Our brewery and drinks customers still wrestle full kegs onto washing lines with hoists, and people get hurt. I want us to offer a floor-mounted six-axis robot arm that picks a keg or a stack of them, swings round, turns the load over and sets it on the washer. It has to carry 170 kg, gripper included, hung at the tool flange, with 2,605 mm of reach to the wrist centre. The line often runs behind the robot, so it must turn at least 320° on its foot. The three big axes need 80°/s or better and the wrist axes 140°/s. Putting a load down within 0.5 mm of the same spot each time is good enough.

The grippers we already sell fit ISO 9409-1-125-6-M10, and they need one 6 bar air line and 24 V signals at the wrist. The cabinet is a separate job; it feeds the arm from three-phase 400 V. Expect spray and detergent all day, and no grease may drip on the kegs. Customers run two shifts, so I want 15,000 working hours before the wrist needs an overhaul. If the control fails, mechanical stops must catch the three big axes at full speed and full load, at both ends. The arm gets bolted to a concrete floor and is moved in by fork truck, so keep it under 1,400 kg.

We plan on 300 a year. Factory cost for the arm without its cabinet should stay below €27,000, bought parts included. How it is made and who supplies it is up to you.

The designer's answer:

**1. What 170 kg does at full stretch**

The load weighs 170 × 9.81 = 1,668 N. I number the axes J1 (foot) to J6 (flange).

- J2 stands 330 mm ahead of J1. The lower arm is 1,115 mm long. The forearm line runs 225 mm above J3 and 1,155 mm out to the wrist centre, so J3 to wrist centre is 1,177 mm.
- With the lower arm 80° forward, reach is 330 + 1,115 × sin 80° + 1,177 = 2,605 mm.
- The flange lies 240 mm past the wrist centre. The load's lever is 2,515 mm about J2 (4.2 kN m) and 1,417 mm about J3 (2.4 kN m).
- With the links' own weight, J2 must hold about 8.5 kN m (estimate).

**2. Holding up the lower arm**

A bare drive needs a reducer and motor nearly twice the size of the 4.9 kN m unit I can otherwise use. A counterweight giving 5.3 kN m at 0.6 m behind J2 weighs 5,300 / (9.81 × 0.6) = 900 kg, which breaks the mass limit. A spring balancer does the job for about 120 kg.

- Its rod pulls on a pin 185 mm behind J2 and is drawn out 179 mm at full forward lean.
- Two nested coil springs give about 12.5 kN upright and 29 kN at full lean. There the lever is 184 mm: 29 × 0.184 = 5.3 kN m.
- The drive keeps 8.5 − 5.3 = 3.2 kN m. Its worst place is half lean, at about 4.1 (estimate), against 4.9 rated.
- The barrel hangs on two spherical plain bearings and the rod's eye on a spherical roller bearing, so uneven give in the supports does not bend the rod.

**3. One lower arm, carried from one side**

A fork with a second bearing at J2 and J3 adds seats that must line up. The bought cycloidal reducers already contain a pair of angular-contact bearings, so each link bolts straight to its reducer. The lower arm is a closed box with 11 mm walls.

**4. Getting three drives to the wrist**

Three 9.5 kg motors at the wrist would add 28.5 × 9.81 × 1.155 = 320 N m at J3. That axis has only 1.3 kN m left for forearm and wrist. The motors therefore sit at the elbow and drive three shafts, 45, 30 and 17 mm, one inside another. Mitre gears turn the drive to J5 and J6. Splined couplings at the bell let the wrist come off with six screws, once the hose is unclipped and its two lines are unplugged.

**5. Axis by axis**

Rated torque is the lower of 78% of motor torque through the gearing and the reducer's own rating. Speeds lie a little under what 3,000 rpm at the motor gives.

| Axis | Ratio | Load's weight asks | Rated | Speed |
|---|---|---|---|---|
| J1 | 160 | none | 3.9 kN m | 110°/s |
| J2 | 185 | 4.2, about 8.5 with links | 4.9 + balancer | 95°/s |
| J3 | 161 | 2.4 | 3.7 | 110°/s |
| J4 | 105 | 0.40 | 0.94 | 170°/s |
| J5 | 104 | 0.40 | 0.93 | 165°/s |
| J6 | 71 | none if centred | 0.45 | 250°/s |

J4's main bearings see 1,668 N × 0.527 m = 0.88 kN m of tilt from the load and are rated for 3.3. Two motor sizes, 5.5 and 1.8 kW, cover all six axes, which helps the cost, provided that J2's and J3's pass the check in section 11.

**6. Cables through a turning foot**

A loop outside the foot would sweep the floor and catch spray. The J1 reducer is hollow instead. A steel tube keeps grease from the cables, and they twist in an acetal liner of 116 mm bore. Bundles of 42 and 36 mm fill (42² + 36²) / 116² = 23% of it. At J2 a gland grips the harness; at J3 it swings in a loop. Air and tool signals run in a ribbed hose from the elbow to the wrist.

**7. Catching a runaway**

- On J1, a fixed block with a crush tube on each side would take (2 × 80 + 20 + 45) / 295 rad = 44° out of the circle, and the 316° left are too few. Instead a dog pushes a slider, which meets a steel crush tube about 2.4° past 180° either way. The drive's peak push is 9,800 / 0.295 = 33 kN. The tube should fold at about 87 kN over 58 mm, 5 kJ against about 4.5 in the arm (estimates), and is then replaced. A drive that still pushes adds 33 × 0.058 = 1.9 kJ, so the tube needs a thicker wall.
- J2's front stop is an 80 mm polyurethane buffer. J3 has two of 70 mm, good for 1 kJ each at half height. Driven down, the load alone brings 0.6 kJ of speed and 0.4 of weight. Forearm, motor and a drive that still pushes come on top, so J3 needs larger buffers.
- J2's rear stop is the same 80 mm buffer, on a sloping step cast on the turret. Stretched out with its load, the arm has about 2,000 kg m² about J2, motor included: ½ × 2,000 × 1.66² = 2.8 kJ at full speed. The weight that the balancer doesn't hold adds 3.8 kN m × 0.21 rad = 0.8 kJ. A 16 mm buffer takes only 0.2 kJ, and the arm would run on into the balancer. The tall one takes 2.5 kJ over 40 mm, so 3.6 kJ needs at most 40 × √(3.6 / 2.5) = 48 mm (all estimates). The arm meets it at 42° back and halts at about 55°; it clears the balancer to 60°. This leaves 40° of backward travel. The sum takes the drive as cut off; one that still pushes at its 12 kN m peak adds 12 × 0.21 = 2.5 kJ, for which J2 needs larger buffers.

**8. Grease in, water out**

Round the grease rooms, turning faces have lip seals; fixed ones have O-rings or gaskets. Grease rooms have screwed plugs for filling and draining. The pocket behind the J2 cable gland drains through a hole.

**9. Making it at 300 a year**

- Base, turret, lower arm, balancer barrel: ductile iron, sand cast and milled. Patterns pay at this volume, while weldments would need jigs and stress relief each time. Heavy bosses behind thin walls need risers or chills.
- Elbow housing, forearm, wrist body, tilt housing, side case: aluminium A356, cast and machined, because they hang far out.
- Gears: 16MnCr5, hobbed or cut, case-hardened and polished. Grinding is left out for cost; the teeth are cut thinner to allow for hardening.
- Shafts, couplings, seal sleeve, balancer rod, tool flange: 42CrMo4, turned, with splines cut where needed.
- J1 stop: dog, bar and slider 42CrMo4, anvils C45, turned or milled; crush tubes mild steel, sawn.
- Pins: 16MnCr5, turned, hardened, ground. Rod bush: phosphor bronze, turned.
- Springs: coiled hot, hardened, ends ground, shot-peened.
- Balancer front cover, spring plate, cable tube: S355, turned. Rod guide and rod eye: C45, turned and milled. Wrist cap and bearing cartridge: aluminium, turned. Cable liner: acetal, turned.
- Sheet covers, plates, brackets: mild steel, laser cut, bent where needed. Gaskets: cut NBR.
- Bought: motors, reducers, bearings, seals, buffers, plugs, glands, cable.

**10. Putting it together and servicing it**

1. Stand the base on an open frame. Fit cable tube, liner and J1 stop.
2. Bolt the J1 reducer to the turret, lower both on, screw from below, then anchor the base and fit the J1 motor.
3. Add the J2 reducer, its motor and the lower arm.
4. Close the balancer in a press, hang it and pin its eye with the arm upright.
5. Add the elbow with the J3 reducer and motor.
6. Build forearm and wrist on the bench. Bolt on the forearm, plug in the wrist, then fit the wrist motors.
7. Draw the harness in from the top, clamp it, fit covers and grease.
8. Set each axis's zero with a gauge pin through two reamed holes.

The encoder batteries come out on their own small cover at the rear.

**11. Check against the brief**

- 170 kg: to be tested. Static torques are within ratings by the estimates above, with the load's centre at the flange. A keg centred 0.25 m beyond the flange adds 0.42 kN m at J3, J4 and J5, which takes most or all of what is left there. J3's sum must still take in the forearm and wrist; if it passes 3.7 kN m, J3 needs a larger reducer.
- Reach: met, 2,605 mm.
- Turn on the foot: met, 360° against 320°.
- Speeds: met by the gearing, 95°/s at the slowest big axis against 80, and 165°/s at the slowest wrist axis against 140. With full load to be tested: J2's worst 4.1 kN m at 80°/s is 5.7 kW at the joint, or 7.3 kW at the motor with the 78% above, and the motor is rated for 5.5. It gives this only for the seconds of a swing, at 4,100 / (185 × 0.78) = 28 N m against its 35 rated at 1,500 rpm and 87 peak. J3's motor passes 5.5 kW too once load and forearm ask over 5.5 × 0.78 / 1.4 = 3.1 kN m. Before release the maker's short-time curve and the heat of a whole keg cycle must clear both motors; one that fails gives way to a larger one, which adds weight, cost and a third motor size.
- 0.5 mm repeatability: to be tested. Tooth play at J1 alone is 0.30 / 105 / 57 × 2,845 = 0.14 mm at the flange. The reducer's lost motion comes on top, 0.83 mm for each arcminute, so the maker's figure is needed and each spot must be approached from one side.
- Tool flange, air, signals, 400 V: met, with six M10 on 125 mm, a 6 bar hose, a 12 pole 24 V socket and 400 V motors.
- Spray and grease: to be tested. Blackened screws, pins and tool flange would rust and need a coating; the forearm's weep hole needs a catcher for leaked grease.
- 15,000 hours: to be tested. The cross shafts' bearings reach over 20,000 at rated torque and half speed; the wrist reducers' life is still to be worked out. Unground teeth at up to 18 m/s will be louder and wear sooner than ground ones.
- Stops: not met yet. Section 7's thicker tube and larger buffers must go in, then all three axes be tested at both ends. Backward, J2 halts at about 55° by the estimate in section 7, and the arm clears the balancer to 60°.
- Under 1,400 kg: met on the estimate. I aimed at 1,100 kg; the pieces add up to about 1,190, so the first arm gets weighed.
- Floor and fork truck: the base has eight M20 anchors and two fork pockets of 138 × 72 mm; the anchors' pull in the concrete is to be calculated, balance on the forks is to be tested.
- €27,000: not costed; quotes must come in before release. Sand castings, two motor sizes, unground gears and the balancer in place of a larger J2 drive serve it.

design.py (build123d, millimetres) builds the pieces and their assembly, and ends with product, the parts list, where each made piece names the folder of its shop programs. Its other words: bodies: what moves as one, the first standing still; joins: how the copies of a body hold; joints: a tree, each at 0 in the pose drawn; stops: copies that meet at the end of a range; loops: pins that close a linkage; couples: gears, screws, belts and cables; followers: pushed along until they touch; springs: their two ends; cables: drawn only; order: each copy with the way it comes from, and how far; show: about six seconds of the product at work; stands: false if it is held, hung or bolted down; mounted: what a wall, door or bench holds; pushed: stays until it is moved on; slings: cloth or cord fast to two bodies; yearly: how many are made in a year; spec: the ratings, loads, sizes and flows of such a product; drives: what moves each axis; tools: tool points with their payload; tolerances: datums, sizes and fits that matter, by piece. Part 1 of 5:

FILE: design.py
"""Six-axis industrial robot arm for 170 kg, 2605 mm reach, with a spring balancer."""

import math
from collections import namedtuple
from functools import cache

from build123d import *


# ---------------------------------------------------------------- ways of saying where and what

def up(z, x=0, y=0):
    return Plane((x, y, z), x_dir=(1, 0, 0), z_dir=(0, 0, 1))


def down(z, x=0, y=0):
    return Plane((x, y, z), x_dir=(1, 0, 0), z_dir=(0, 0, -1))


def right(x, y=0, z=0):
    return Plane((x, y, z), x_dir=(0, 1, 0), z_dir=(1, 0, 0))


def left(x, y=0, z=0):
    return Plane((x, y, z), x_dir=(0, 1, 0), z_dir=(-1, 0, 0))


def front(y, x=0, z=0):
    return Plane((x, y, z), x_dir=(1, 0, 0), z_dir=(0, 1, 0))


def back(y, x=0, z=0):
    return Plane((x, y, z), x_dir=(1, 0, 0), z_dir=(0, -1, 0))


def flipped(plane):
    return Plane(plane.origin, x_dir=plane.x_dir, z_dir=-plane.z_dir)


def polar(radius, angle):
    return radius * math.cos(math.radians(angle)), radius * math.sin(math.radians(angle))


def circle_of(count, pitch_d, start=0):
    return tuple(polar(pitch_d / 2, start + 360 * k / count) for k in range(count))


def both_sides(points):
    """Points at +x, followed by their mirror images in the order that closes an outline."""
    return (*points, *((-p[0], *p[1:]) for p in reversed(points)))


# Screws on one face: the plane lies under the heads; grip is what they pass before their thread.
Bolts = namedtuple("Bolts", "size length plane spots grip")
# Drilled from the plane inward; a thread (its depth) makes d the major diameter. sink: the diameter of a countersink.
Holes = namedtuple("Holes", "plane spots d depth thread pitch reamed sink", defaults=(0, 0, False, 0))
# Dowels that are driven half way into a face, and stand out along its normal. Beside a pilot at the plane's origin they have diamond heads.
Dowels = namedtuple("Dowels", "d plane spots diamond", defaults=(True,))
# A round face or bore that rises from its floor in the plane. free: the cored middle; lead: chamfer of a fit.
Seat = namedtuple("Seat", "name plane d height free lead spots", defaults=(0, 0, ((0, 0),)))
# A round boss that is left standing on the plane; outside: where the face round it ends.
Spigot = namedtuple("Spigot", "name plane d height outside")
# A raised square pad, faced down to the plane.
Pad = namedtuple("Pad", "name plane side")
# The mouth of a round recess in the plane, whose edge is broken.
Rim = namedtuple("Rim", "name plane d")
# A groove in the plane for an O-ring of this bore.
Groove = namedtuple("Groove", "name plane d")
# A circlip's groove in a bore, which rises from the plane.
Undercut = namedtuple("Undercut", "name plane d width")

# ISO 4762 and ISO 273, by thread: pitch, head, key, clearance hole
METRIC = {3: (0.5, 5.5, 2.5, 3.4), 4: (0.7, 7, 3, 4.5), 5: (0.8, 8.5, 4, 5.5), 6: (1, 10, 5, 6.6), 8: (1.25, 13, 6, 9),
          10: (1.5, 16, 8, 11), 12: (1.75, 18, 10, 13.5), 16: (2, 24, 14, 17.5), 20: (2.5, 30, 17, 22)}
DOWEL_LENGTH = {6: 12, 8: 20, 10: 24, 12: 30}  # ISO 2338, by diameter
MIDDLE = ((0, 0),)


def clearance(bolts, plane=None, depth=None):
    return Holes(plane or bolts.plane, bolts.spots, METRIC[bolts.size][3], (depth or bolts.grip) + 1)


def tapped(bolts, plane=None, through=0):
    pitch = METRIC[bolts.size][0]
    thread = math.ceil((through or bolts.length - bolts.grip) + 2 * pitch)
    return Holes(plane or bolts.plane.offset(-bolts.grip), bolts.spots, bolts.size, thread + math.ceil(2 * pitch), thread, pitch)


def tapped_through(size, plane, spots, wall, pitch=0):
    pitch = pitch or METRIC[size][0]
    return Holes(plane, spots, size, wall + 4 * pitch + 1, wall + 2 * pitch + 1, pitch)


def drilled_on(holes, wall):
    """Tapped holes whose drill runs on through the wall, so that the mill's clamp screws can use them."""
    return holes._replace(depth=wall + 1)


def tap_drill(holes):
    return {(8, 1.25): 6.8, (12, 1.75): 10.2}.get((holes.d, holes.pitch), holes.d - holes.pitch) if holes.thread else holes.d


def countersunk(holes):
    return holes._replace(sink=holes.d + 2 * EDGE)


def stud_hole(face, spots=MIDDLE):
    return tapped(Bolts(8, 12, face, spots, 0))


def buffer_hole(face):
    return tapped(Bolts(6, 10, face, MIDDLE, 0))


def from_mate(dowels):
    """The same dowels, as the mating face has them."""
    return Dowels(dowels.d, flipped(dowels.plane), tuple((u, -v) for u, v in dowels.spots))


def reamed(dowels, plane=None):
    return Holes(plane or dowels.plane, dowels.spots, dowels.d, DOWEL_LENGTH[dowels.d] / 2 + 1, reamed=True)


def gauge_hole(face, spot, d, depth):
    """One of the two holes across a joint. An axis is mastered where a gauge pin slides into both."""
    return Holes(face, (spot,), d, depth, reamed=True)


def grease_ports(face, wall, spots=MIDDLE):
    """M8 x 1, for a nipple while the room is filled and a taper plug afterwards."""
    return tapped_through(8, face, spots, wall, 1)


# ---------------------------------------------------------------- skeleton

SHOULDER_Y, SHOULDER_Z = 330, 670
ARM_LENGTH, ELBOW_RISE, FOREARM_LENGTH = 1115, 225, 1155
FLANGE_Y = 240  # wrist centre to tool face
SWING, LEAN, DIP = 6, 7.5, 60
WRIST_BEND = 60
BALANCER_X, TRUNNION_Y, TRUNNION_Z = -255, -388, 662
CRANK = 185  # J2 to the balancer's pin

WORLD = Location()
BASE = Rot(0, 0, -SWING)
ARM = Pos(0, SHOULDER_Y, SHOULDER_Z) * Rot(LEAN, 0, 0)
ELBOW = ARM * Pos(0, 0, ARM_LENGTH) * Rot(-LEAN - DIP, 0, 0)
FORE = ELBOW * Pos(0, 0, ELBOW_RISE)
WRIST = FORE * Pos(0, FOREARM_LENGTH, 0)
TILT = WRIST * Rot(WRIST_BEND, 0, 0)
ROD_LINE = (ARM * Pos(BALANCER_X, -CRANK, 0)).position - Vector(BALANCER_X, TRUNNION_Y, TRUNNION_Z)
BARREL = Pos(BALANCER_X, TRUNNION_Y, TRUNNION_Z) * Rot(math.degrees(math.atan2(ROD_LINE.Z, ROD_LINE.Y)), 0, 0)
EYE = BARREL * Pos(0, ROD_LINE.length, 0)

STOCK = 3  # left on cast faces that are machined
BLEND = 6  # where one cast wall meets another
LEAD = 1  # lead-in of seats and spigots
EDGE = 0.5  # off cut edges that a hand meets
BEVEL = STOCK + 1.5  # cast on the rim of a face that is machined, so that the cut leaves no square edge
PLAY = 0.04  # off a ground diameter that runs or locates
TIGHT, THIN_TIGHT, NEEDLE_TIGHT = 0.01, 0.005, 0.04  # off a bore that a ball, a small thin-ring or a needle bearing is pressed into
SLIDING = 0.02  # on a bore, G6, that a bearing enters when it is already on its shaft
GEAR_TIGHT = 0.04  # off the bore of a gear that is pressed on
ARM_GAUGE, WRIST_GAUGE = 10, 6  # gauge pins of J1 to J3, and of J4 to J6


def slip(d):
    """The diameter of a spigot that slides into a bore of d."""
    return round(d - 0.06 - 0.0004 * d, 2)


FACE_CORD, GROOVE_W, GROOVE_DEPTH = 2, 3, 1.55  # O-rings in fixed faces: squeezed 22%, groove filled 68%
GASKET, GASKET_SET = 2, 1.6  # flat rubber as cut and as tightened
SHEET, THICK_SHEET = 3, 5
LOCK_WASHER_T, LUG_T = 0.6, 0.8


def seal_recess(face, d):
    """Room for an O-ring round a spigot of d."""
    return Seat("O-ring recess", face.offset(-GROOVE_DEPTH), d + 2 * GROOVE_W, GROOVE_DEPTH, d - 2 * STOCK)


def earth_bolt(face):
    return Bolts(5, 10, face.offset(LOCK_WASHER_T + LUG_T), MIDDLE, LOCK_WASHER_T + LUG_T)


# ---------------------------------------------------------------- bought drives

Motor = namedtuple("Motor", "name side pilot pitch_d bolt shaft reach collar neck flange seam end cap_d cap key kg")
LARGE = Motor("AC servo motor 400 V 5.5 kW, 35 N m at 1500 rpm, 3000 rpm at most, 180 flange, with 24 V spring brake and 17 bit absolute encoder",
              180, 114.3, 200, 12, 35, 79, 42, 9, 18, 238, 315, 92, 358, (10, 3), 29)
SMALL = Motor("AC servo motor 400 V 1.8 kW, 11.5 N m at 1500 rpm, 3000 rpm at most, 130 flange, with 24 V spring brake and 17 bit absolute encoder",
              130, 110, 145, 8, 22, 58, 28, 8, 12, 135, 187, 92, 230, (6, 2.5), 9.5)

# Along the axis from the carrier's mounting face. Bolt circles: thread, diameter, count, first angle.
Reducer = namedtuple("Reducer", "name carrier length bore body body_span flange flange_span inner outer ratio kg")
J1 = Reducer("hollow cycloidal reducer 3920 N m with main bearings, ratio 57", 340, 135, 170.4, 400, (12, 150), 470, (105, 137), (16, 290, 12, 15), (12, 436, 16, 11.25), 57, 88)
J2 = Reducer("cycloidal reducer 4900 N m with main bearings, ratio 185", 235, 112, 54, 270, (12, 112), 325, (42, 77), (16, 160, 12, 15), (12, 298, 16, 11.25), 185, 42)
J3 = Reducer("cycloidal reducer 3720 N m with main bearings, ratio 161", 212, 110, 54, 245, (10, 110), 295, (40, 85), (16, 160, 12, 15), (10, 270, 30, 6), 161, 36)
J4 = Reducer("single-stage hollow cycloidal reducer 980 N m with main bearings for 3300 N m of tilt, ratio 63", 150, 85, 62.4, 180, (10, 94), 222, (58, 84),
             (12, 116, 12, 15), (10, 205, 6, 30), 63, 21)
J5 = Reducer("cycloidal reducer 1000 N m with main bearings, ratio 81", 150, 82, 48.4, 180, (12, 77), 220, (47, 73), (12, 122, 12, 15), (8, 200, 12, 15), 81, 13)
J6 = Reducer("cycloidal reducer 450 N m with main bearings, ratio 71", 116, 62, 30.4, 132, (6, 62), 160, (22, 46), (8, 100, 12, 15), (6, 146, 12, 15), 71, 6)
REDUCERS = (J1, J2, J3, J4, J5, J6)

Bearing = namedtuple("Bearing", "name bore outside width kg")
B6803 = Bearing("ball bearing 6803-2RS C3", 17, 26, 5, 0.008)
B6203 = Bearing("ball bearing 6203-2RS C3", 17, 40, 12, 0.065)
B6006 = Bearing("ball bearing 6006-2RS C3", 30, 55, 13, 0.12)
B6009 = Bearing("ball bearing 6009-2RS C3", 45, 75, 16, 0.24)
B6011 = Bearing("ball bearing 6011-2RS C3", 55, 90, 18, 0.38)
B6914 = Bearing("ball bearing 6914-2RS C3", 70, 100, 16, 0.34)
HK1712 = Bearing("drawn cup needle bearing HK1712", 17, 23, 12, 0.012)
HK3016 = Bearing("drawn cup needle bearing HK3016", 30, 37, 16, 0.03)
GE35, GE35_BALL = Bearing("sealed spherical plain bearing GE35 UK-2RS", 35, 55, 20, 0.23), (47, 25)  # its ball: diameter and width
BS2207 = Bearing("sealed spherical roller bearing BS2-2207-2RS", 35, 72, 28, 0.52)
LipSeal = namedtuple("LipSeal", "shaft outside width")
J6_SHAFT_SEAL, J5_SHAFT_SEAL, J4_SHAFT_SEAL = LipSeal(17, 23, 3), LipSeal(30, 37, 4), LipSeal(45, 68, 8)
SIDE_SEAL, BELL_SEAL, TUBE_SEAL = LipSeal(80, 100, 7), LipSeal(J4.body, 210, 15), LipSeal(130, 160, 12)

# Spur pairs: module, teeth of the pinion and of the wheel
Pair = namedtuple("Pair", "module pinion wheel")
J1_PAIR, J4_PAIR, J5_PAIR, J6_PAIR, SIDE_PAIR = Pair(2.5, 30, 84), Pair(2, 36, 60), Pair(2, 42, 54), Pair(2, 48, 48), Pair(2, 58, 58)
# The spur gears' flanks are polished after hardening instead of ground, so each is hobbed thinner by this many modules: a pair keeps 0.13 or more after the quench
BACKLASH = 0.06
MITRE_BACKLASH = 0.08  # off each mitre gear's teeth; the shims set a pair's play after hardening
# Involute splines, centred on their flanks: teeth, the shaft's tip diameter and the hub's bore. They have full-depth teeth of 25 degrees instead of ISO 4156's
# At the axes' peak torques, 18 N m on J6's shafts and 36 on J5's, the flanks bear under 25 MPa.
SplineSize = namedtuple("SplineSize", "teeth tip bore")
J5_SPLINE, J6_SPLINE = SplineSize(48, 29.8, 28), SplineSize(23, 15, 13)
SPLINE_MODULE, SPLINE_ANGLE = 0.6, 25
SPLINE_LAND, SPLINE_NECK, NECK_RAMP, NECK_R = 1, 9, 1.5, 1.5  # from a shaft's shoulder: a land, then the neck in which the hob runs out
# Mitre gears: nose and heel are the end faces, measured from the apex. Their teeth are straight instead of spiral
Mitre = namedtuple("Mitre", "module teeth face nose heel spline hub shim")
J5_MITRE, J6_MITRE = Mitre(4, 20, 12, 39.5, 60.5, J5_SPLINE, 44, (30.1, 42)), Mitre(3, 16, 10, 19.5, 42, J6_SPLINE, 21.5, (15.1, 21))
SHIM = 1.5  # DIN 988 leaves behind each mitre gear set its mesh; those that are taken out go in front of it
Key = namedtuple("Key", "width height length sunk")
LONG_KEY, SHORT_KEY = Key(6, 4, 22, 2.5), Key(6, 4, 16, 2.5)  # DIN 6885-3, in the J4 reducer and under the two pressed gears
CLIPS = {15: (14.3, 1, 20), 30: (28.6, 1.5, 38), 45: (42.5, 1.75, 55), 55: (52, 2, 64)}  # DIN 471 by shaft: groove, thickness, outside
BORE_CLIPS = {26: (23.4, 1.2, 26.8), 40: (34.7, 1.75, 42.5), 55: (48, 2, 58), 72: (63, 2.5, 75), 75: (65, 2.5, 78)}  # snap ring SB26 and DIN 472, by bore: inside, thickness, groove
SNAP_RING = (16.4, 1.2, 20)  # SW17: groove, thickness, outside
WASHERS = {6: (22, 2), 8: (28, 3), 12: (44, 4)}  # DIN 440 by thread: outside, thickness


def centres(pair):
    return pair.module * (pair.pinion + pair.wheel) / 2


def bolt_circle(pattern):
    return circle_of(pattern[2], pattern[1], pattern[3])


def motor_bolts(motor, face, length):
    return Bolts(motor.bolt, length, face.offset(motor.flange), circle_of(4, motor.pitch_d, 45), motor.flange)


def case_bolts(unit, face, length):
    start, end = unit.flange_span
    return Bolts(unit.outer[0], length, flipped(face.offset(start)), bolt_circle(unit.outer), end - start)


def carrier_bolts(unit, face, wall, length):
    return Bolts(unit.inner[0], length, flipped(face.offset(-wall)), bolt_circle(unit.inner), wall)


def through_bolts(unit, face, length):
    return Bolts(unit.inner[0], length, face.offset(unit.length - 12), bolt_circle(unit.inner), unit.length - 12)


def carrier_dowel(unit, face):
    """The pilot centres the link, one diamond pin between the screws clocks it, and the screws' friction carries the torque."""
    size, pitch_d, *_ = unit.inner
    return Dowels(12 if size > 12 else 8, face, circle_of(1, pitch_d))


def case_dowel(unit, face):
    near, far = (Dowels(min(unit.outer[0], 8), face.offset(z), circle_of(1, unit.outer[1], 180)) for z in unit.flange_span)
    return near if unit is J5 else from_mate(far)


def case_seats(unit, face, free, beyond=14):
    """The face and the pilot bore that take a reducer's case."""
    land, floor = unit.flange_span[1], unit.body_span[1] + 2
    return (Seat("reducer face", flipped(face.offset(land)), unit.flange + beyond, STOCK, unit.body - 2 * STOCK),
            Seat("reducer pilot", flipped(face.offset(floor)), unit.body, floor - land, free, LEAD))


def circlip_groove(bearing, face):
    _, thickness, d = BORE_CLIPS[bearing.outside]
    return Undercut("circlip groove", face, d, thickness + 0.1)


def motor_seats(motor, face):
    return Pad("motor pad", face, motor.side + 12), Seat("motor pilot", face.offset(-6), motor.pilot, 6, motor.pilot - 2 * STOCK, LEAD), seal_recess(face, motor.pilot)


# ---------------------------------------------------------------- base

BASE_WALL, SOLE, FOOT_TOP, BASE_TOP, COLLAR_TOP = 11, 3, 32, 170, 230
BASE_TOP_PLAN = ((232, -304), (418, -178), (428, 70), (360, 170), (170, 330))
BASE_LOW_PLAN = ((238, -345), (423, -204), (446, 82), (382, 192), (186, 362))
FOOT_PLAN = ((236, -426, 0), (384, -426, 55), (388, -262, 40), (432, -206, 60), (456, 70, 100), (500, 190, 45), (230, 450, 80))
ANCHORS = both_sides(((345, -378), (452, 183), (330, 308), (170, 408)))
ANCHOR_SEAT = 30
BOX_HALF, BOX_REAR, BOX_OPENING, PANEL_Z = 240, -500, (404, 100), 86
FORK_X, FORK_Z, FORK_SIZE = 328, 116, (138, 72)
STOP_PAD, STOP_PAD_Y, STOP_PAD_TOP = (350, 150), -352, 195
TUB = ((62, 103), (167, 103), (167, 106), (208, 106, 6), (210, 165, 10), (243, 185, 10), (245, COLLAR_TOP))
TUB_UNDERSIDE = ((176, 74, 6), (219, 94, 8), (222, 160))
TUB_MOUTH = ((74, 60), (74, 76), (62, 88))  # flared, so that the harness touches only the liner
J1_FACE = up(100)
BASE_SEAL, ARM_SEAL, CARRIER_SEAL = 180, 127, 139  # bores of the O-rings under the J1, the J2 and J3, and the J5 carriers
J1_CARRIER_BOLTS = carrier_bolts(J1, J1_FACE, 23, 50)
J1_CARRIER_DOWEL = carrier_dowel(J1, J1_FACE)
TUBE_D, TUBE_BORE, TUBE_FLANGE, LINER_BORE = TUBE_SEAL.shaft, 122, 8, 116
TUBE_BOLTS = Bolts(6, 16, J1_FACE.offset(TUBE_FLANGE), circle_of(4, 148, 45), TUBE_FLANGE)
PANEL = back(BOX_REAR - GASKET_SET, 0, PANEL_Z)
PANEL_FACE, PANEL_SIZE = PANEL.offset(THICK_SHEET), (452, 144)
PANEL_BOLTS = Bolts(6, 16, PANEL_FACE, both_sides(((214, -61), (214, 61), (72, 61), (72, -61))), THICK_SHEET + GASKET_SET)
SOCKETS_X, SOCKET_CUTOUT, SOCKET_HOLES = (-170, -85, 0), (35, 60), both_sides(((16, -41.5), (16, 41.5)))  # Han 10 B bulkhead housing
SOCKET_BOLTS = Bolts(4, 8, PANEL_FACE.offset(4), tuple((x + u, v) for x in SOCKETS_X for u, v in SOCKET_HOLES), 4)
AIR_AT, AIR_HOLE = (52, 28), 20
SIGNAL_AT, SIGNAL_HOLE = (53, -22), 32
EARTH_AT = (-127, -25)
EARTH_BOLT = Bolts(5, 12, PANEL_FACE, (EARTH_AT,), 0)
BOARD_X, BOARD_SIZE, BOARD_T, POST = 140, (90, 80), 1.6, 10
BOARD_HOLES = both_sides(((40, -35), (40, 35)))
CELL_X, CELLS_Y, CELL_PEGS = -14, (-20, 0, 20), ((2.75, 6), (49.25, -6))  # AA holders, Keystone 2460
HATCH, HATCH_SIZE, HATCH_OPENING = back(PANEL_FACE.origin.Y - GASKET_SET, BOARD_X, PANEL_Z), (120, 106), (96, 86)  # the board comes out on its cover
HATCH_BOLTS = Bolts(4, 10, HATCH.offset(SHEET), both_sides(((54, -34), (54, 34))), SHEET + GASKET_SET)
BOARD = flipped(HATCH).offset(POST)
BOARD_BOLTS = Bolts(3, 5, BOARD.offset(BOARD_T), BOARD_HOLES, BOARD_T)
POST_BOLTS = Bolts(3, 8, HATCH.offset(SHEET), BOARD_HOLES, SHEET)
ARM_BUNDLE, TURRET_BUNDLE, CLIP_W, CLIP_POST = 42, 36, 16, 110  # the harness's two bundles and their clamps
ARM_RISER, TURRET_RISER = (-25, 12), (22, 12)  # where they stand in the liner, a quarter of which they fill
BASE_CLIPS, BASE_EARTH = tuple(down(138, x, -236).rotated((0, 0, 90)) for x in (-28, 24)), down(121, 70, -295).rotated((0, 0, -90))
MARK_ANGLE = -67.5
MARK_POST, MARK_POST_SIZE = up(STOP_PAD_TOP, *polar(372, MARK_ANGLE)).rotated((0, 0, MARK_ANGLE + 90)), (40, 25, 62)
MARK_POST_BOLTS = Bolts(8, 75, MARK_POST.offset(MARK_POST_SIZE[2]), ((-10, 0), (10, 0)), MARK_POST_SIZE[2])
JACK_HOLES = tapped_through(8, up(FOOT_TOP), both_sides(((285, -400), (250, 378))), FOOT_TOP - SOLE)  # for levelling
# J1's end stop lies in a trough under the disc. A dog in the turret's front pushes a slider along a bar, which meets a crush tube 2.4 degrees past 180 either way.
# A tube bears the drive's 33 kN unharmed. In an overrun it folds at 87 kN over 58 mm, 5 kJ against the arm's 4.5, and is then replaced
STOP_R, STOP_Z, STOP_RISE, STOP_BAR_D = 295, 173, 32, 35  # the bar: behind J1, above the floor, above its bed, and across
SLIDER_SIZE, SLIDER_NOSE, SLIDER_TRAVEL = (56, 50), (30, 53), 50  # long and wide; long, and high above the bar; free way to each side
CRUSH_D, CRUSH_WALL, CRUSH_LENGTH = 50, 2.5, 80
ANVIL_W, ANVIL_T, ANVIL_SPIGOT = 60, 20, 5
STOP_HALF = SLIDER_SIZE[0] / 2 + SLIDER_TRAVEL + CRUSH_LENGTH + ANVIL_T
STOP_AXIS, STOP_BED, STOP_BED_W = right(0, -STOP_R, STOP_Z), up(STOP_Z - STOP_RISE, 0, -STOP_R), 36
TROUGH, TROUGH_WALLS, TROUGH_LOW = (2 * STOP_HALF + 10, 68), (2 * STOP_HALF + 52, 92), 127
ANVIL_BOLTS = Bolts(10, 75, STOP_BED.offset(STOP_RISE + CRUSH_D / 2), both_sides(((STOP_HALF - ANVIL_T / 2, 0),)), STOP_RISE + CRUSH_D / 2)
STOP_BLOCK, STOP_BLOCK_TOP = ((42, -446, 24), (46, -396, 30), (86, -353, 8), (62, -333, 2), (28, -387, 8), (28, -418, 20)), 230  # the guard behind the slider: its right half
PAD_HOLES = tapped_through(8, up(STOP_PAD_TOP), ((66, -402), (80, -378), (104, -392), (108, -364)), BASE_WALL)
J1_GAUGE = polar(295, 150)
# The J1 reducer's old grease leaves under its carrier, by a hose to a plug in the left wall
DRAIN, DRAIN_WALL = down(J1_CARRIER_BOLTS.plane.origin.Z, -83), 26
DRAIN_OUTLET = grease_ports(left(-436.5, 0, 50), DRAIN_WALL)
DRAIN_INLET = flipped(DRAIN_OUTLET.plane).offset(DRAIN_WALL)
BASE_SEATS = (Seat("foot pads", down(0), 84, STOCK, spots=tuple((x, -y) for x, y in ANCHORS)),
              Seat("screw face", J1_CARRIER_BOLTS.plane, 360, STOCK, 2 * TUB_MOUTH[0][0]),
              Seat("carrier seat", J1_FACE, J1.carrier, 6, 2 * TUB[0][0], LEAD),
              Seat("tube seat", J1_FACE.offset(-8), TUBE_D, 8, 2 * TUB[0][0], LEAD), seal_recess(J1_FACE, TUBE_D), Groove("O-ring groove", J1_FACE, BASE_SEAL),
              Seat("anchor spot faces", up(ANCHOR_SEAT), 42, FOOT_TOP - ANCHOR_SEAT, spots=ANCHORS))
BASE_HOLES = (clearance(J1_CARRIER_BOLTS), reamed(J1_CARRIER_DOWEL), tapped(TUBE_BOLTS), Holes(up(ANCHOR_SEAT), ANCHORS, 22, ANCHOR_SEAT + 1), tapped(ANVIL_BOLTS),
              grease_ports(DRAIN, J1_CARRIER_BOLTS.grip), gauge_hole(up(STOP_PAD_TOP), J1_GAUGE, ARM_GAUGE, 20))
BASE_JIG_HOLES = (JACK_HOLES, PAD_HOLES, DRAIN_OUTLET, tapped(PANEL_BOLTS), tapped(MARK_POST_BOLTS), *map(stud_hole, BASE_CLIPS), tapped(earth_bolt(BASE_EARTH)))

# ---------------------------------------------------------------- turret

DISC_D, DISC_LOW, DISC_TOP, DRUM_D, DECK = 640, 237, 257, 516, 330
GEAR_ROOM = ((J1.body / 2 - STOCK, 225), (J1.body / 2 - STOCK, 249), (190, 249), (190, 274), (244, 274, 8), (244, 316, 8), (92, 316), (88, 310), (TUBE_D / 2 + 4, 310), (TUBE_D / 2 + 4, DECK + 3))
CHEEK_T, CHEEK_GAP = 48, 330
CHEEK_IN = BALANCER_X + CHEEK_GAP / 2
CHEEK_OUT, LEFT_CHEEK_X = CHEEK_IN + CHEEK_T, CHEEK_IN - CHEEK_GAP - CHEEK_T
BEAM_LOW, BEAM_TOP = 283, 395
CHEEK_BACK = ((-222, BEAM_LOW), (-322, 405, 100), (-478, 645, 60), (-464, 742, 65))
RIGHT_CHEEK = (*CHEEK_BACK, (-145, 742, 200), (80, 714, 100), (330, 714), (470, 590), (225, 305), (225, BEAM_LOW))
LEFT_CHEEK = (*CHEEK_BACK[:2], (-468, 640, 55), (-455, 726, 55), (-330, 726, 55), (-60, BEAM_TOP, 40), (-60, BEAM_LOW))
CHEEK_PLAN = ((CHEEK_IN, -500), (CHEEK_OUT, -500), (CHEEK_OUT, -145, 200), (8, 135, 200), (8, 500), (CHEEK_IN, 500))
WINDOW = ((-205, DECK + 1, 20), (-232, 635, 125), (85, 640, 110), (85, DECK + 1, 20))
# The cheek's front leg is a closed box, cored through two holes in its inner wall. Buttresses and ribs under the deck carry its walls down to the J1 reducer
LEG_ROOM, LEG_WALL = ((112, 356, 30), (244, 356, 30), (340, 484, 12), (253, 484, 130), (144, 593, 170), (144, 692, 14), (10, 698, 12), (10, 664, 12), (102, 650, 70)), 20
LEG_CORE_HOLES, LEG_CORE_D = ((160, 490), (232, 450)), 36
BAR_POCKET = ((-90, 666, 14), (40, 664, 14), (40, 698, 14), (-90, 710, 14))  # in the inner face of the bar over the window, where the core comes out once more
BUTTRESS = ((236, DISC_TOP - 2), (284, DISC_TOP - 2), (296, 350, 120), (372, 480), (236, 480))  # y, z
DECK_RIBS = (-82, -41, 0)  # x
BEAM = ((*CHEEK_BACK[0], 12), (-314, BEAM_TOP, 6), (-20, BEAM_TOP, 12), (-20, BEAM_LOW, 12))
BEAM_POCKET, BEAM_POCKET_AT = (136, 184, 20), (-348, -124)  # it leaves 14 in the end wall, which ties the beam to the left cheek
BEAM_FOOT = ((-205, -214, 30), (-100, -214), (-100, -40), (-262, -40), (-262, -130, 60))  # x, y
BEAM_REAR = Plane((-232, -250, 317), x_dir=(1, 0, 0), z_dir=(0, *polar(1, 219.4)))
FACET_ANGLE, FACET_HALF = -34, 14  # the flat on the drum
RING = ((0, -63), (164, -63, -BEVEL), (166, -12, 6), (183, -8, 6), (183, 62, 8), (160, 62, 5), (154, 44, 5), (0, 44))  # radius, x
RING_BLEND = ((150, 710), (150, 714), (169, 714, 26), (187, 747), (190, 710))  # from the bar over the window into the ring: y, z
J1_MOTOR_ANGLE = 9
J1_MOTOR = up(415, *polar(centres(J1_PAIR), J1_MOTOR_ANGLE))
J2_FACE, J2_MOTOR = right(-137, SHOULDER_Y, SHOULDER_Z), right(46, SHOULDER_Y, SHOULDER_Z)
J1_CASE_BOLTS, J2_CASE_BOLTS = case_bolts(J1, J1_FACE, 50), case_bolts(J2, J2_FACE, 55)
J1_CASE_DOWEL, J2_CASE_DOWEL = case_dowel(J1, J1_FACE), case_dowel(J2, J2_FACE)
J1_MOTOR_BOLTS, J2_MOTOR_BOLTS = motor_bolts(LARGE, J1_MOTOR, 35), motor_bolts(LARGE, J2_MOTOR, 35)
PINION_BEARING = J1_MOTOR.offset(-97)
PINION_PLAY = 2 * SLIDING  # it slides in with the motor, and has as much play as the motor's pilot
CENTRE_GEAR, CENTRE_GEAR_W = up(275), 28
CENTRE_GEAR_BOLTS = Bolts(8, 25, CENTRE_GEAR.offset(16), circle_of(6, 153), 13)
TUBE_SEAL_SEAT = down(322)
TRUNNION_FACES = (right(CHEEK_OUT - 2, TRUNNION_Y, TRUNNION_Z), left(2 * BALANCER_X - CHEEK_OUT + 2, TRUNNION_Y, TRUNNION_Z))
TRUNNION_D, TRUNNION_HEAD, TRUNNION_RECESS, PIN_FLANGE = 50, 98, 104, 8
TRUNNION_BOLTS = tuple(Bolts(8, 20, face.offset(PIN_FLANGE), circle_of(4, 76, 45), PIN_FLANGE) for face in TRUNNION_FACES)
# Cast polyurethane on a steel plate. Squeezed to half its height, each of J2's buffers takes 2.5 kJ, and each of J3's 1 kJ
Buffer = namedtuple("Buffer", "width depth height")
REAR_BUFFER, FRONT_BUFFER, ELBOW_BUFFER = Buffer(70, 60, 80), Buffer(70, 60, 80), Buffer(50, 40, 70)
BUFFER_PLATE, BUFFER_HOLES = 4, ((-15, 0), (15, 0))
# The rear one is met 2 degrees past J2's range, and lies flat on the arm's lug at half its height
J2_BUFFERS = (up(728, -62, 108).rotated((-25, 0, 0)), up(574, -62, 553))
BUFFER_STEP = ((72, 704), (141, 704), *((*tuple(J2_BUFFERS[0].from_local_coords((0, v)))[1:], r) for v, r in ((35, 0), (-36, 3))))  # y, z
BUFFER_BRACKET = ((300, 378), (587, 538, 8), (587, J2_BUFFERS[1].origin.Z, 3), (400, J2_BUFFERS[1].origin.Z))  # y, z
MARK_SIZE = (30, 34, 5)
MARK = Plane((*polar(DISC_D / 2 + 2, MARK_ANGLE), 243), x_dir=(*polar(1, MARK_ANGLE + 90), 0), z_dir=(*polar(1, MARK_ANGLE), 0))
MARK_BOLTS = Bolts(5, 12, MARK.offset(MARK_SIZE[2]), ((-8, 4), (8, 4)), MARK_SIZE[2])
CLIP_BOSS = 40
TURRET_CLIP, BRANCH_CLIP, TURRET_EARTH = up(DECK + CLIP_BOSS, -225, 19), up(DECK + CLIP_BOSS, 38, 175).rotated((0, 0, 84)), up(DECK, 185, 140)
PLUG_SEAT, PLUG_RING = up(DECK - 1), 1.5
DECK_PLUGS = tapped_through(16, up(DECK), ((64, -141), (92, -120)), 14, 1.5)
DOG, DOG_D, DOG_SUNK, DOG_OUT = down(DISC_LOW, 0, STOP_R), 45, 55, 36  # a pin whose bore takes the blow; the screw only keeps it in
DOG_BOLTS = Bolts(12, 100, DOG.offset(23), MIDDLE, DOG_SUNK + 23)
STOP_ANGLES = (*(-112.5 + 15 * k for k in range(13)), 127.5, 172.5)
STOP_HOLES = tapped_through(8, down(DISC_LOW), tuple(polar(292, -a) for a in STOP_ANGLES), DISC_TOP - DISC_LOW)  # for more dogs, by which a user narrows J1's range
STOP_MOUTHS = countersunk(STOP_HOLES)._replace(plane=up(DISC_TOP), spots=tuple((x, -y) for x, y in STOP_HOLES.spots[2:]), d=tap_drill(STOP_HOLES), depth=2, thread=0)  # the beam covers two
J2_PORTS = grease_ports(right(44, SHOULDER_Y, SHOULDER_Z), 29, ((0, 116), (0, -116)))
CHEEK_PADS, CHEEK_PAD_T = (((-222, 658, 8), (-144, 668, 8), (-144, 708, 8), (-222, 698, 8)), ((-297, 434, 8), (-240, 434, 8), (-240, 472, 8), (-297, 472, 8))), 3  # y, z
CHEEK_HOLES = countersunk(tapped_through(8, right(CHEEK_OUT + CHEEK_PAD_T), ((-200, 680), (-160, 690), (-282, 456)), CHEEK_T + CHEEK_PAD_T))
BEAM_HOLES = countersunk(stud_hole(BEAM_REAR, both_sides(((16, 0),))))


def buffer_bolts(face):
    return Bolts(6, 16, face.offset(BUFFER_PLATE), BUFFER_HOLES, BUFFER_PLATE)


TURRET_SEATS = (*case_seats(J1, J1_FACE, 380), Seat("seal seat", TUBE_SEAL_SEAT, TUBE_SEAL.outside, TUBE_SEAL.width, 2 * GEAR_ROOM[-1][0], LEAD), *motor_seats(LARGE, J1_MOTOR),
                Seat("pinion bearing seat", PINION_BEARING.offset(-1), B6011.outside + PINION_PLAY, B6011.width + 2, B6011.outside - 2 * STOCK, LEAD),
                Seat("dog's bore", DOG.offset(-DOG_SUNK), DOG_D, DOG_SUNK, 0, LEAD),
                *case_seats(J2, J2_FACE, 250), *motor_seats(LARGE, J2_MOTOR), Seat("plug faces", PLUG_SEAT, 28, 1, spots=DECK_PLUGS.spots),
                *(Seat("trunnion face", face, TRUNNION_RECESS, 2, TRUNNION_D - 2 * STOCK) for face in TRUNNION_FACES),
                *(Rim("trunnion face", face.offset(2), TRUNNION_RECESS) for face in TRUNNION_FACES),
                *(Seat("trunnion bore", face.offset(1 - CHEEK_T), TRUNNION_D, CHEEK_T - 1, TRUNNION_D - 2 * STOCK, LEAD) for face in TRUNNION_FACES))
J2_GAUGE = polar(222, 90)
TURRET_HOLES = (tapped(J1_CASE_BOLTS), reamed(J1_CASE_DOWEL), tapped(J2_CASE_BOLTS), reamed(J2_CASE_DOWEL), tapped(J1_MOTOR_BOLTS), tapped(J2_MOTOR_BOLTS), *map(tapped, TRUNNION_BOLTS),
                tapped(DOG_BOLTS), gauge_hole(up(DISC_TOP), J1_GAUGE, ARM_GAUGE, DISC_TOP - DISC_LOW + 2), gauge_hole(right(-14, SHOULDER_Y, SHOULDER_Z), J2_GAUGE, ARM_GAUGE, 14))
DECK_HOLES = (tapped(Bolts(6, 10, up(DECK), ((179, -162),), 0)), tapped(earth_bolt(TURRET_EARTH)))
TURRET_JIG_HOLES = (STOP_MOUTHS, STOP_HOLES, J2_PORTS, CHEEK_HOLES, BEAM_HOLES, DECK_PLUGS, tapped(MARK_BOLTS), *DECK_HOLES, stud_hole(TURRET_CLIP), stud_hole(BRANCH_CLIP),
                    *(tapped(buffer_bolts(face)) for face in J2_BUFFERS))

# ---------------------------------------------------------------- balancer: y runs from the trunnions toward the eye

BARREL_D, BARREL_FLANGE, BARREL_REAR, BARREL_FRONT = 288, 314, -240, 312
BARREL_BORE, BARREL_MOUTH = 268, 266
BARREL_OUTSIDE = ((78, BARREL_REAR), (80, -226, 6), (BARREL_D / 2, -178, 24), (BARREL_D / 2, 292, 4), (BARREL_FLANGE / 2, 294, 3), (BARREL_FLANGE / 2, BARREL_FRONT + STOCK))
BARREL_INSIDE = ((54, BARREL_REAR - 1), (54, -218, 5), (74, -214, 10), (BARREL_BORE / 2, -172, 14), (BARREL_BORE / 2, 272, 10),
                 (BARREL_MOUTH / 2 - STOCK, 282, 10), (BARREL_MOUTH / 2 - STOCK, BARREL_FRONT + STOCK + 1))
BARREL_BOSS = CHEEK_GAP / 2 - 3
TRUNNION_BALL = BARREL_BOSS - 12  # the balancer hangs on three self-aligning bearings, so its supports may give unevenly
PIN_SHOULDER = TRUNNION_BALL + GE35_BALL[1] / 2 + 0.25  # it leaves the barrel 0.25 a side
EYE_BOLTS = (up(BARREL_D / 2 + 3, 0, -135), up(BARREL_D / 2 + 3, 0, 220))
COVER_D, COVER_T = 298, 20
FRONT_COVER_BOLTS = Bolts(8, 30, front(BARREL_FRONT + COVER_T), circle_of(12, 283, 15), COVER_T)
REAR_COVER_D = 150
REAR_COVER_BOLTS = Bolts(6, 12, back(BARREL_REAR - SHEET), circle_of(3, 130, 90), SHEET)
GUIDE_D, GUIDE_FLANGE, GUIDE_LENGTH = 76, 12, 130
GUIDE_BOLTS = Bolts(8, 25, front(BARREL_FRONT + COVER_T + GUIDE_FLANGE), circle_of(4, 98, 45), GUIDE_FLANGE)
GUIDE_NOSE, WIPER_W = 20, 7  # the nose holds a ring of grease between bush and wiper
GUIDE_PORT = grease_ports(back(-GUIDE_D / 2, 0, GUIDE_FLANGE + 7), 11)
ROD_D, ROD_LENGTH, ROD_THREAD, ROD_STUD, ROD_RELIEF = 45, 586, (24, 2), 51, (21, 4)
ROD_NUT, ROD_IN_EYE, ROD_FLATS = (36, 12), 32, (41, 20)  # lock nut and spanner flats: across, and long
BUSH_D, BUSH_LENGTH = 55, 80
EYE_D, EYE_W, EYE_SHANK = 94, 44, 85
ROD_END = -EYE_SHANK + ROD_IN_EYE - ROD_STUD - ROD_LENGTH  # from the eye's middle
PISTON_HUB, PISTON_SEAT = 26, 4  # behind and ahead of the rod's end
# The springs are coiled hot to opposite hands, hardened, ground flat at their ends, shot-peened and preset.
# At both ends the inner one sits on a step, which centres the outer one
Spring = namedtuple("Spring", "wire outer coils free step")
OUTER_SPRING, INNER_SPRING = Spring(26, 254, 7, 595, 0), Spring(20, 192, 9, 580, 8)  # together 12.5 kN upright and 29 kN at full lean; 290 to 710 MPa
SPRING_BAR = "ground silicon-chromium bar 61SiCr7, 1750 MPa"
SPRING_STEP, SPRING_HUB = (spring.outer / 2 - spring.wire - 1 for spring in (OUTER_SPRING, INNER_SPRING))  # radii
SPRING_FOOT = ROD_LINE.length + ROD_END + PISTON_SEAT
SPRING_LENGTH = BARREL_FRONT - 6 - SPRING_FOOT
BARREL_SEATS = (Seat("cover face", front(BARREL_FRONT), BARREL_FLANGE + 6, STOCK, BARREL_MOUTH - 2 * STOCK),
                Seat("cover pilot", front(BARREL_FRONT - 8), BARREL_MOUTH, 8, BARREL_MOUTH - 2 * STOCK, LEAD),
                *(Seat("trunnion face", face, 100, STOCK) for face in (right(BARREL_BOSS), left(-BARREL_BOSS))), *(Seat("eye bolt seat", face, 36, STOCK) for face in EYE_BOLTS),
                *(seat for face in (right(BARREL_BOSS), left(-BARREL_BOSS)) for seat in
                  (Seat("bearing seat", face.offset(-22), GE35.outside - TIGHT, 22, 0, LEAD), Seat("room for the ball", face.offset(-32), GE35_BALL[0], 10))))
BARREL_HOLES = (tapped(FRONT_COVER_BOLTS), Holes(front(BARREL_FRONT), (polar(151.5, -30), polar(151.5, -52)), 5, 20), *(tapped_through(8, face, MIDDLE, 14) for face in EYE_BOLTS))
REAR_COVER_HOLES = tapped(REAR_COVER_BOLTS, through=26)

# ---------------------------------------------------------------- lower arm: z runs from J2 to J3

ARM_WALL, ARM_EDGE, ARM_DRAFT = 11, 14, 1.5
ARM_OUTER = ((-366, -150), (-390, 170), (-417, 360), (-434, 560), (-436, 720), (-426, 900), (-398, 1100), (-356, 1270))  # x, z
ARM_INNER = ((-163, -150), (-168, 100), (-186, 290), (-216, 460), (-248, 680), (-264, 900), (-268, 1100), (-268, 1270))
ARM_SIDE = ((132, 0), (111, 300), (116, 620), (133, 880), (153, ARM_LENGTH))  # half depth, z: the waist clears the balancer when the arm leans back
ARM_FLARE = ((-104, 242, 100), (-121, 218, 190), (-153, 196, 270), (-199, 186, 400), (-236, 184, 520))  # x, depth, z
ARM_ROOM, HEAD_ROOM = (125, 1030), 127
FLARE_ROOM = ((-160, 180, 150), (-142, 184, 195), (-168, 168, 270), (-214, 160, 400))
HUB_FLANGE = ((0, -176), (140, -176), (180, -160, 12), (180, -100, 3), (0, -100))  # radius, x
HUB_FACE, HEAD_FACE = right(J2_FACE.origin.X), right(-295, 0, ARM_LENGTH)
J2_CARRIER_BOLTS, J3_CARRIER_BOLTS = carrier_bolts(J2, HUB_FACE, 26, 50), carrier_bolts(J3, HEAD_FACE, 26, 50)
J2_CARRIER_DOWEL, J3_CARRIER_DOWEL = carrier_dowel(J2, HUB_FACE), carrier_dowel(J3, HEAD_FACE)
HEAD_RELIEF_R, HEAD_RELIEF = 148, 26  # cored 4 clear of the J3 case's screw heads, which sweep past it: radius, and height above the carrier's seat
POCKET_D, ARM_COVER_D, COVER_RECESS = 194, 222, 234
GLAND_THREAD, GLAND_NUT = 63, (70, 7)  # EN 62444 M63 x 1.5; it grips the harness in the hub cover, so that the close bend behind it lies still
HUB_DRAIN = 6  # a hole in the hub cover, at the pocket's lowest point
HUB_COVER, HEAD_COVER = left(-362), left(-362, 0, ARM_LENGTH)
ARM_COVER_BOLTS = tuple(Bolts(5, 16, face.offset(t), circle_of(4, 208, 45), t) for face, t in ((HUB_COVER, SHEET), (HEAD_COVER, THICK_SHEET)))
CORE_HOLES_Z, CORE_HOLE = (323, 760), (46, 26)
CABLE_EXIT_Z, CABLE_EXIT = 880, (120, 76)
J2_LUG = (196, 250, 12, -30)  # inner and outer radius, half angle, x of its end
J3_LUG = ((-95, 862, 4), (40, 862, 4), (40, 922, 4), (-52, 922, 4), (-95, 874))  # y, z
J3_LUG_X = -212
J3_SLANT = Plane((-234, -73.5, 898), x_dir=(0, -43, -48), z_dir=(0, -48, 43))  # for a buffer by which a user narrows J3's range
# J3's buffers stand in the lug's front and under a horn on the head. Each is met 2 to 3 degrees past the range, and lies flat on its lug at half its height.
# Seen along J3: the angle of that line, and the radius of the buffer's middle
J3_STOPS, J3_BUFFER_X = ((-76.5, 224), (0, 174)), J3_LUG_X - ELBOW_BUFFER.width / 2
J3_STOP_LINES = tuple(right(J3_BUFFER_X, 0, ARM_LENGTH).rotated((angle, 0, 0)) for angle, _ in J3_STOPS)
J3_BUFFERS = tuple(Plane(line.from_local_coords((r, -side * ELBOW_BUFFER.height / 2)), x_dir=(1, 0, 0), z_dir=line.y_dir * side)
                   for line, (_, r), side in zip(J3_STOP_LINES, J3_STOPS, (1, -1)))
HORN, HORN_X = ((130, ELBOW_BUFFER.height / 2), (196, ELBOW_BUFFER.height / 2, 2), (182, 80, 20), (100, 108)), (-330, J3_LUG_X - 2)  # y, and z from J3
HUB_CLIP, ARM_EARTH = (J2_CARRIER_BOLTS.plane.shift_origin(J2_CARRIER_BOLTS.plane.origin + Vector(0, 0, z)).rotated((90, 0, 0)) for z in (69, -69))
HEAD_CLIP_AT, HEAD_CLIP_ANGLE, HEAD_CLIP_POST = (0, 70), 80, 80  # under the J3 axis and aimed at the middle of the loop's swing, so that both ends of it ask the same length
CLEVIS_GAP, CLEVIS_LUG, CLEVIS_R = 52, 28, 44
CRANK_FACE = left(BALANCER_X - CLEVIS_GAP / 2 - CLEVIS_LUG + 2, -CRANK)
CRANK_SPAN, CRANK_RECESS = CLEVIS_GAP + 2 * CLEVIS_LUG - 2, 74
CRANK_BOLTS = Bolts(6, 20, CRANK_FACE.offset(PIN_FLANGE), circle_of(3, 56), PIN_FLANGE)
ARM_PORTS = tuple(grease_ports(bolts.plane.offset(-6), 14, ((0, 30), (0, -30))) for bolts in (J2_CARRIER_BOLTS, J3_CARRIER_BOLTS))
ARM_SCREW_FACES = tuple(Seat("screw face", bolts.plane, POCKET_D - 4, STOCK, 120) for bolts in (J2_CARRIER_BOLTS, J3_CARRIER_BOLTS))
ARM_COVER_SEATS = tuple(Seat("cover seat", face, ARM_COVER_D + 2, STOCK, POCKET_D, 1.5) for face in (HUB_COVER, HEAD_COVER))
ARM_SEATS = (Seat("J2 carrier seat", HUB_FACE, J2.carrier, 6, 120, LEAD), Seat("J3 carrier seat", HEAD_FACE, J3.carrier, 6, 120, LEAD), *ARM_COVER_SEATS,
             *(Groove("O-ring groove", face, ARM_SEAL) for face in (HUB_FACE, HEAD_FACE)), Seat("crank pin face", CRANK_FACE, CRANK_RECESS, 2),
             Rim("crank pin face", CRANK_FACE.offset(2), CRANK_RECESS), Seat("crank pin bore", CRANK_FACE.offset(-CRANK_SPAN - 1), BS2207.bore, CRANK_SPAN + 1, 0, LEAD))
J3_GAUGE, J3_GAUGE_BOSS = polar(172, 244), right(-264, 0, ARM_LENGTH)
ARM_HOLES = (clearance(J2_CARRIER_BOLTS, HUB_FACE), clearance(J3_CARRIER_BOLTS, HEAD_FACE), reamed(J2_CARRIER_DOWEL), reamed(J3_CARRIER_DOWEL),
             *map(tapped, ARM_COVER_BOLTS), tapped(CRANK_BOLTS), *(tapped(buffer_bolts(face)) for face in (J3_SLANT, *J3_BUFFERS)), stud_hole(HUB_CLIP), tapped(earth_bolt(ARM_EARTH)),
             gauge_hole(right(J2_LUG[3]), J2_GAUGE, ARM_GAUGE, 20), gauge_hole(J3_GAUGE_BOSS, J3_GAUGE, ARM_GAUGE, 16))

# ---------------------------------------------------------------- elbow housing: y runs along the forearm

J3_FACE, J3_MOTOR = right(HEAD_FACE.origin.X), right(-148)
J3_CASE_BOLTS, J3_MOTOR_BOLTS = case_bolts(J3, J3_FACE, 65), motor_bolts(LARGE, J3_MOTOR, 35)
J3_CASE_DOWEL = case_dowel(J3, J3_FACE)

ELBOW_PLAN = ((-194, -200), (-150, -200), (-150, 116, 75), (168, 116, 28), (172, 66, 6), (194, 66, 6), (197, 150, 14), (-208, 150, 105))  # x, y
ELBOW_SIDE = ((-163, -157, 158), (160, -170), (160, 205), (-163, 140, 140))  # y, z
GEARBOX_SIDE, GEARBOX_REAR, GEARBOX_FRONT = 290, 116, 250
GEARBOX_ROOM = (134, 228)
SCREW_ROOM = (26, 7)  # in the rear wall, round the screw head that turns on the J6 shaft's end
# A cheek carries the gearbox's left wall straight into the J3 flange, and gussets tie its floor to the bracket: y, z
GEARBOX_CHEEK = ((95, -60), (140, -60), (244, 70, 20), (244, 200, 40), (140, 335, 20), (108, 335, 20), (50, 215, 120), (-60, 158), (-60, 120), (95, 120))
GUSSET, GUSSETS_X, GUSSET_T = ((140, -130), (244, 78, 12), (244, 90), (140, 90)), (-118, -10, 96), 20
DOWN_LUG = ((*polar(204, 16), 3), (*polar(248, 16), 3), (*polar(248, 32), 8), (*polar(204, 40), 3), (*polar(204, 28), 60))
UP_LUG_R = 195
UP_LUG = (polar(150, 214), (*polar(163, 214), 3), (*polar(UP_LUG_R, 234), 3), (*polar(UP_LUG_R, 250), 1), polar(150, 250))
LUGS_X = J3_BUFFER_X - ELBOW_BUFFER.width / 2 + 4  # both lugs reach across their buffers; the drive's 52 kN give about 110 MPa in the rear one's root
WRIST_MOTOR_Y = 112
WRIST_MOTOR_ANGLES = (-135, -45, 45)  # J4, J5, J6, about the forearm's axis
WRIST_MOTORS = tuple(flipped(front(WRIST_MOTOR_Y, x, ELBOW_RISE - v)) for x, v in (polar(centres(J4_PAIR), a) for a in WRIST_MOTOR_ANGLES))
WRIST_MOTOR_BOLTS = tuple(motor_bolts(SMALL, face, 25) for face in WRIST_MOTORS)
FOREARM_SPIGOT, FOREARM_FLANGE = 150, 20
FOREARM_WASHERS = front(GEARBOX_FRONT + FOREARM_FLANGE)
FOREARM_BOLTS = Bolts(10, 45, FOREARM_WASHERS.offset(2), circle_of(12, 206), FOREARM_FLANGE + 2)
FOREARM_DOWEL = Dowels(10, front(GEARBOX_FRONT, 0, ELBOW_RISE), circle_of(1, 206, 135))
# A blade on the gearbox leads the harness out past the lower arm's head
HARNESS_BRACKET, HARNESS_BRACKET_SIZE = up(ELBOW_RISE + GEARBOX_SIDE / 2, -95, 183), (340, 80)
HARNESS_BRACKET_BOLTS = Bolts(8, 20, HARNESS_BRACKET.offset(THICK_SHEET), ((0, -25), (0, 25), (50, 0)), THICK_SHEET)
ELBOW_CLIPS, ELBOW_CLIP_POST = ((-255, 0), (-70, 0)), 35
HOSE_BRACKET, HOSE_BRACKET_SIZE = right(GEARBOX_SIDE / 2, 150, 152), (56, 64, 88)  # foot, width, height
HOSE_BRACKET_BOLTS = Bolts(6, 16, HOSE_BRACKET.offset(THICK_SHEET), ((38, -18), (38, 18)), THICK_SHEET)
HOSE_PORTS = ((-15, 68), (15, 68))  # signals, air: across, and above the foot
GEARBOX_PORTS = (grease_ports(up(HARNESS_BRACKET.origin.Z, 80, 205), 12), grease_ports(down(ELBOW_RISE - GEARBOX_SIDE / 2, 50, 200), 12))
CLAMP_HOLES = grease_ports(back(GEARBOX_REAR - 1, 0, ELBOW_RISE), 19, ((-20, -52), (-52, -20)))  # for the mill's clamp screws, then plugged
ELBOW_EARTH = up(HARNESS_BRACKET.origin.Z, 45, 205).rotated((0, 0, 180))
ELBOW_SEATS = (*case_seats(J3, J3_FACE, 225), *motor_seats(LARGE, J3_MOTOR), *(seat for face in WRIST_MOTORS for seat in motor_seats(SMALL, face)),
               Seat("forearm face", front(GEARBOX_FRONT, 0, ELBOW_RISE), 250, STOCK, FOREARM_SPIGOT - 2 * STOCK),
               Seat("forearm pilot", front(GEARBOX_FRONT - 14, 0, ELBOW_RISE), FOREARM_SPIGOT, 14, FOREARM_SPIGOT - 2 * STOCK, LEAD),
               seal_recess(front(GEARBOX_FRONT, 0, ELBOW_RISE), FOREARM_SPIGOT))
ELBOW_HOLES = (tapped(J3_CASE_BOLTS), tapped(J3_MOTOR_BOLTS), *map(tapped, WRIST_MOTOR_BOLTS), tapped(FOREARM_BOLTS, front(GEARBOX_FRONT, 0, ELBOW_RISE)))
ELBOW_PIN_HOLES = (reamed(J3_CASE_DOWEL), reamed(FOREARM_DOWEL), gauge_hole(right(-170), J3_GAUGE, ARM_GAUGE, -168 - LUGS_X))

# ---------------------------------------------------------------- forearm and its three shafts: radius, y

BELL_MOUTH = 882
FOREARM_RIM = 116
FOREARM_OUTSIDE = ((FOREARM_RIM + STOCK, GEARBOX_FRONT - STOCK), (FOREARM_RIM + STOCK, 273), (90, 274, 5), (71, 440, 400), (71, 690, 150), (97, 760, 10), (127, 770, 8),
                   (121, BELL_MOUTH + STOCK - BEVEL), (121 - BEVEL, BELL_MOUTH + STOCK))
SHAFT_WAY = 60  # the cored hole at each end
FOREARM_INSIDE = ((SHAFT_WAY / 2, 230), (SHAFT_WAY / 2, 277, 2), (75, 279, 8), (60, 440, 400), (60, 695, 150), (79, 754, 8), (SHAFT_WAY / 2, 758, 4), (SHAFT_WAY / 2, 803), (72, 803), (72, 809),
                  (93, 809), (93, 818), (102, 818), (102, 835), (110, 835), (110, BELL_MOUTH + STOCK + 1))
J4_FACE = front(800)
J4_CARRIER_BOLTS, J4_CARRIER_DOWEL = through_bolts(J4, J4_FACE, 100), carrier_dowel(J4, J4_FACE)
J4_GAUGE, J4_LUG = (0, -126), (22, 14, 134)  # a lug on top of the bell and one on the wrist: wide, long, and high above the axis
# The J4 shaft is located by one ball bearing at its rear; its front end slides in the reducer's input. A lip seal at each end keeps the grease out of the forearm
FOREARM_END, REAR_BEARING_Y, J4_SEAL_Y, SHAFT_SEALS_Y = 238, 244, 815, (272, 790)
FOREARM_REAR_SEATS = (Seat("bearing seat", back(REAR_BEARING_Y + B6009.width), B6009.outside + SLIDING, REAR_BEARING_Y + B6009.width - FOREARM_END, SHAFT_WAY, 0.5),
                      Seat("rear seal seat", back(SHAFT_SEALS_Y[0]), J4_SHAFT_SEAL.outside, SHAFT_SEALS_Y[0] - REAR_BEARING_Y - B6009.width, SHAFT_WAY, 0.5))
BELL_SEATS = (Seat("bell", front(832), J4.flange + 4, BELL_MOUTH - 832, BELL_SEAL.outside - 2 * STOCK, 0.5), Seat("seal seat", front(J4_SEAL_Y), BELL_SEAL.outside, 17, 186, LEAD),
              Seat("room for the case", J4_FACE.offset(6), J4.body + 12, 9, 144, 0.5), Seat("carrier seat", J4_FACE, J4.carrier, 6, SHAFT_WAY, LEAD),
              Seat("front seal seat", front(SHAFT_SEALS_Y[1]), J4_SHAFT_SEAL.outside, J4_FACE.origin.Y - SHAFT_SEALS_Y[1], SHAFT_WAY, LEAD))
FOREARM_GROOVE = circlip_groove(B6009, back(REAR_BEARING_Y))
FOREARM_SEATS = (Seat("mouth", front(BELL_MOUTH), 2 * (J4_LUG[2] + STOCK), STOCK), *BELL_SEATS, Seat("spigot end", back(FOREARM_END), 170, STOCK), *FOREARM_REAR_SEATS, FOREARM_GROOVE,
                 Spigot("spigot", back(GEARBOX_FRONT), slip(FOREARM_SPIGOT), GEARBOX_FRONT - FOREARM_END, 242))
FOREARM_BACK_FACE = 184  # inside of the face under the flange's washers
FOREARM_HOLES = (tapped(J4_CARRIER_BOLTS), reamed(J4_CARRIER_DOWEL), clearance(FOREARM_BOLTS, back(GEARBOX_FRONT)), reamed(from_mate(FOREARM_DOWEL), back(GEARBOX_FRONT)),
                 gauge_hole(front(BELL_MOUTH), J4_GAUGE, WRIST_GAUGE, J4_LUG[1] + 4))
# Each wheel: where it starts, its width over the teeth, its length with the hub, its shaft and hub
# The J4 and J5 wheels each hold the ball bearing that locates the next shaft within; a needle bearing carries that shaft's front end.
Wheel = namedtuple("Wheel", "y width length bore hub")
J4_WHEEL, J5_WHEEL, J6_WHEEL = Wheel(195, 16, 49, 45, 56), Wheel(161, 16, 39, 30, 40), Wheel(142, 16, 23, 17, 24)
SIDE_WHEEL = Wheel(0, 16, 24, 17, 24)
J5_BEARING_Y, J6_BEARING_Y = (wheel.y + wheel.length for wheel in (J5_WHEEL, J6_WHEEL))
J5_CLIP_Y, J6_COLLAR_Y = J5_BEARING_Y + B6006.width, J6_BEARING_Y + B6203.width
J6_COLLAR = (22, 2)  # the J6 gear's screw clamps gear and inner ring against it
J4_SHAFT, J4_SHAFT_BORE = (J5_CLIP_Y + 2.5, 845), 35
J5_SHAFT, J5_SHAFT_BORE = (J6_COLLAR_Y + J6_COLLAR[1] + 0.5, 872), 19
J6_SHAFT = (J6_WHEEL.y + 0.5, 894.5)  # it would whirl at 4300 rpm, and runs at 3000
J4_GEAR_KEY_Y, J4_INPUT_KEY_Y, J5_GEAR_KEY_Y = 229, 816, 191
J4_CLIP_Y = REAR_BEARING_Y + B6009.width
# The wrist has two stub shafts of its own. Each is driven through a floating coupling with a spline at both ends, which takes up what the pilots leave out of line
J5_COUPLING, J5_COUPLING_SHOULDER, J5_COUPLING_BORE = (848, 911), 886, 23
COUPLING_FLOAT = 0.06  # off the J5 coupling's teeth, so that it bridges 0.27 of offset; the three pilots leave 0.18 at most
J6_COUPLING_FLOAT = 0.1  # off the J6 coupling's teeth, which lie closer together and so need more
HOB_ROOM = 3  # a chamfer on the coupling's head and a longer neck keep it clear of the hob
J5_STUB, J5_STUB_HEAD, J5_SOCKET = (J5_COUPLING_SHOULDER + SPLINE_LAND, FOREARM_LENGTH - 35.2), 40, 25
J6_STUB = (J6_SHAFT[1] + 1, FOREARM_LENGTH - J6_MITRE.nose - 0.5)
COUPLING, COUPLING_D = (874, 916), 22
STUB_BEARING_Y, STUB_NEEDLE_Y = 932, 1098  # the ball bearing takes the small mitre gear's thrust, 230 N at most
SNAP_RINGS_Y = (STUB_BEARING_Y - SNAP_RING[1], STUB_BEARING_Y + B6803.width)
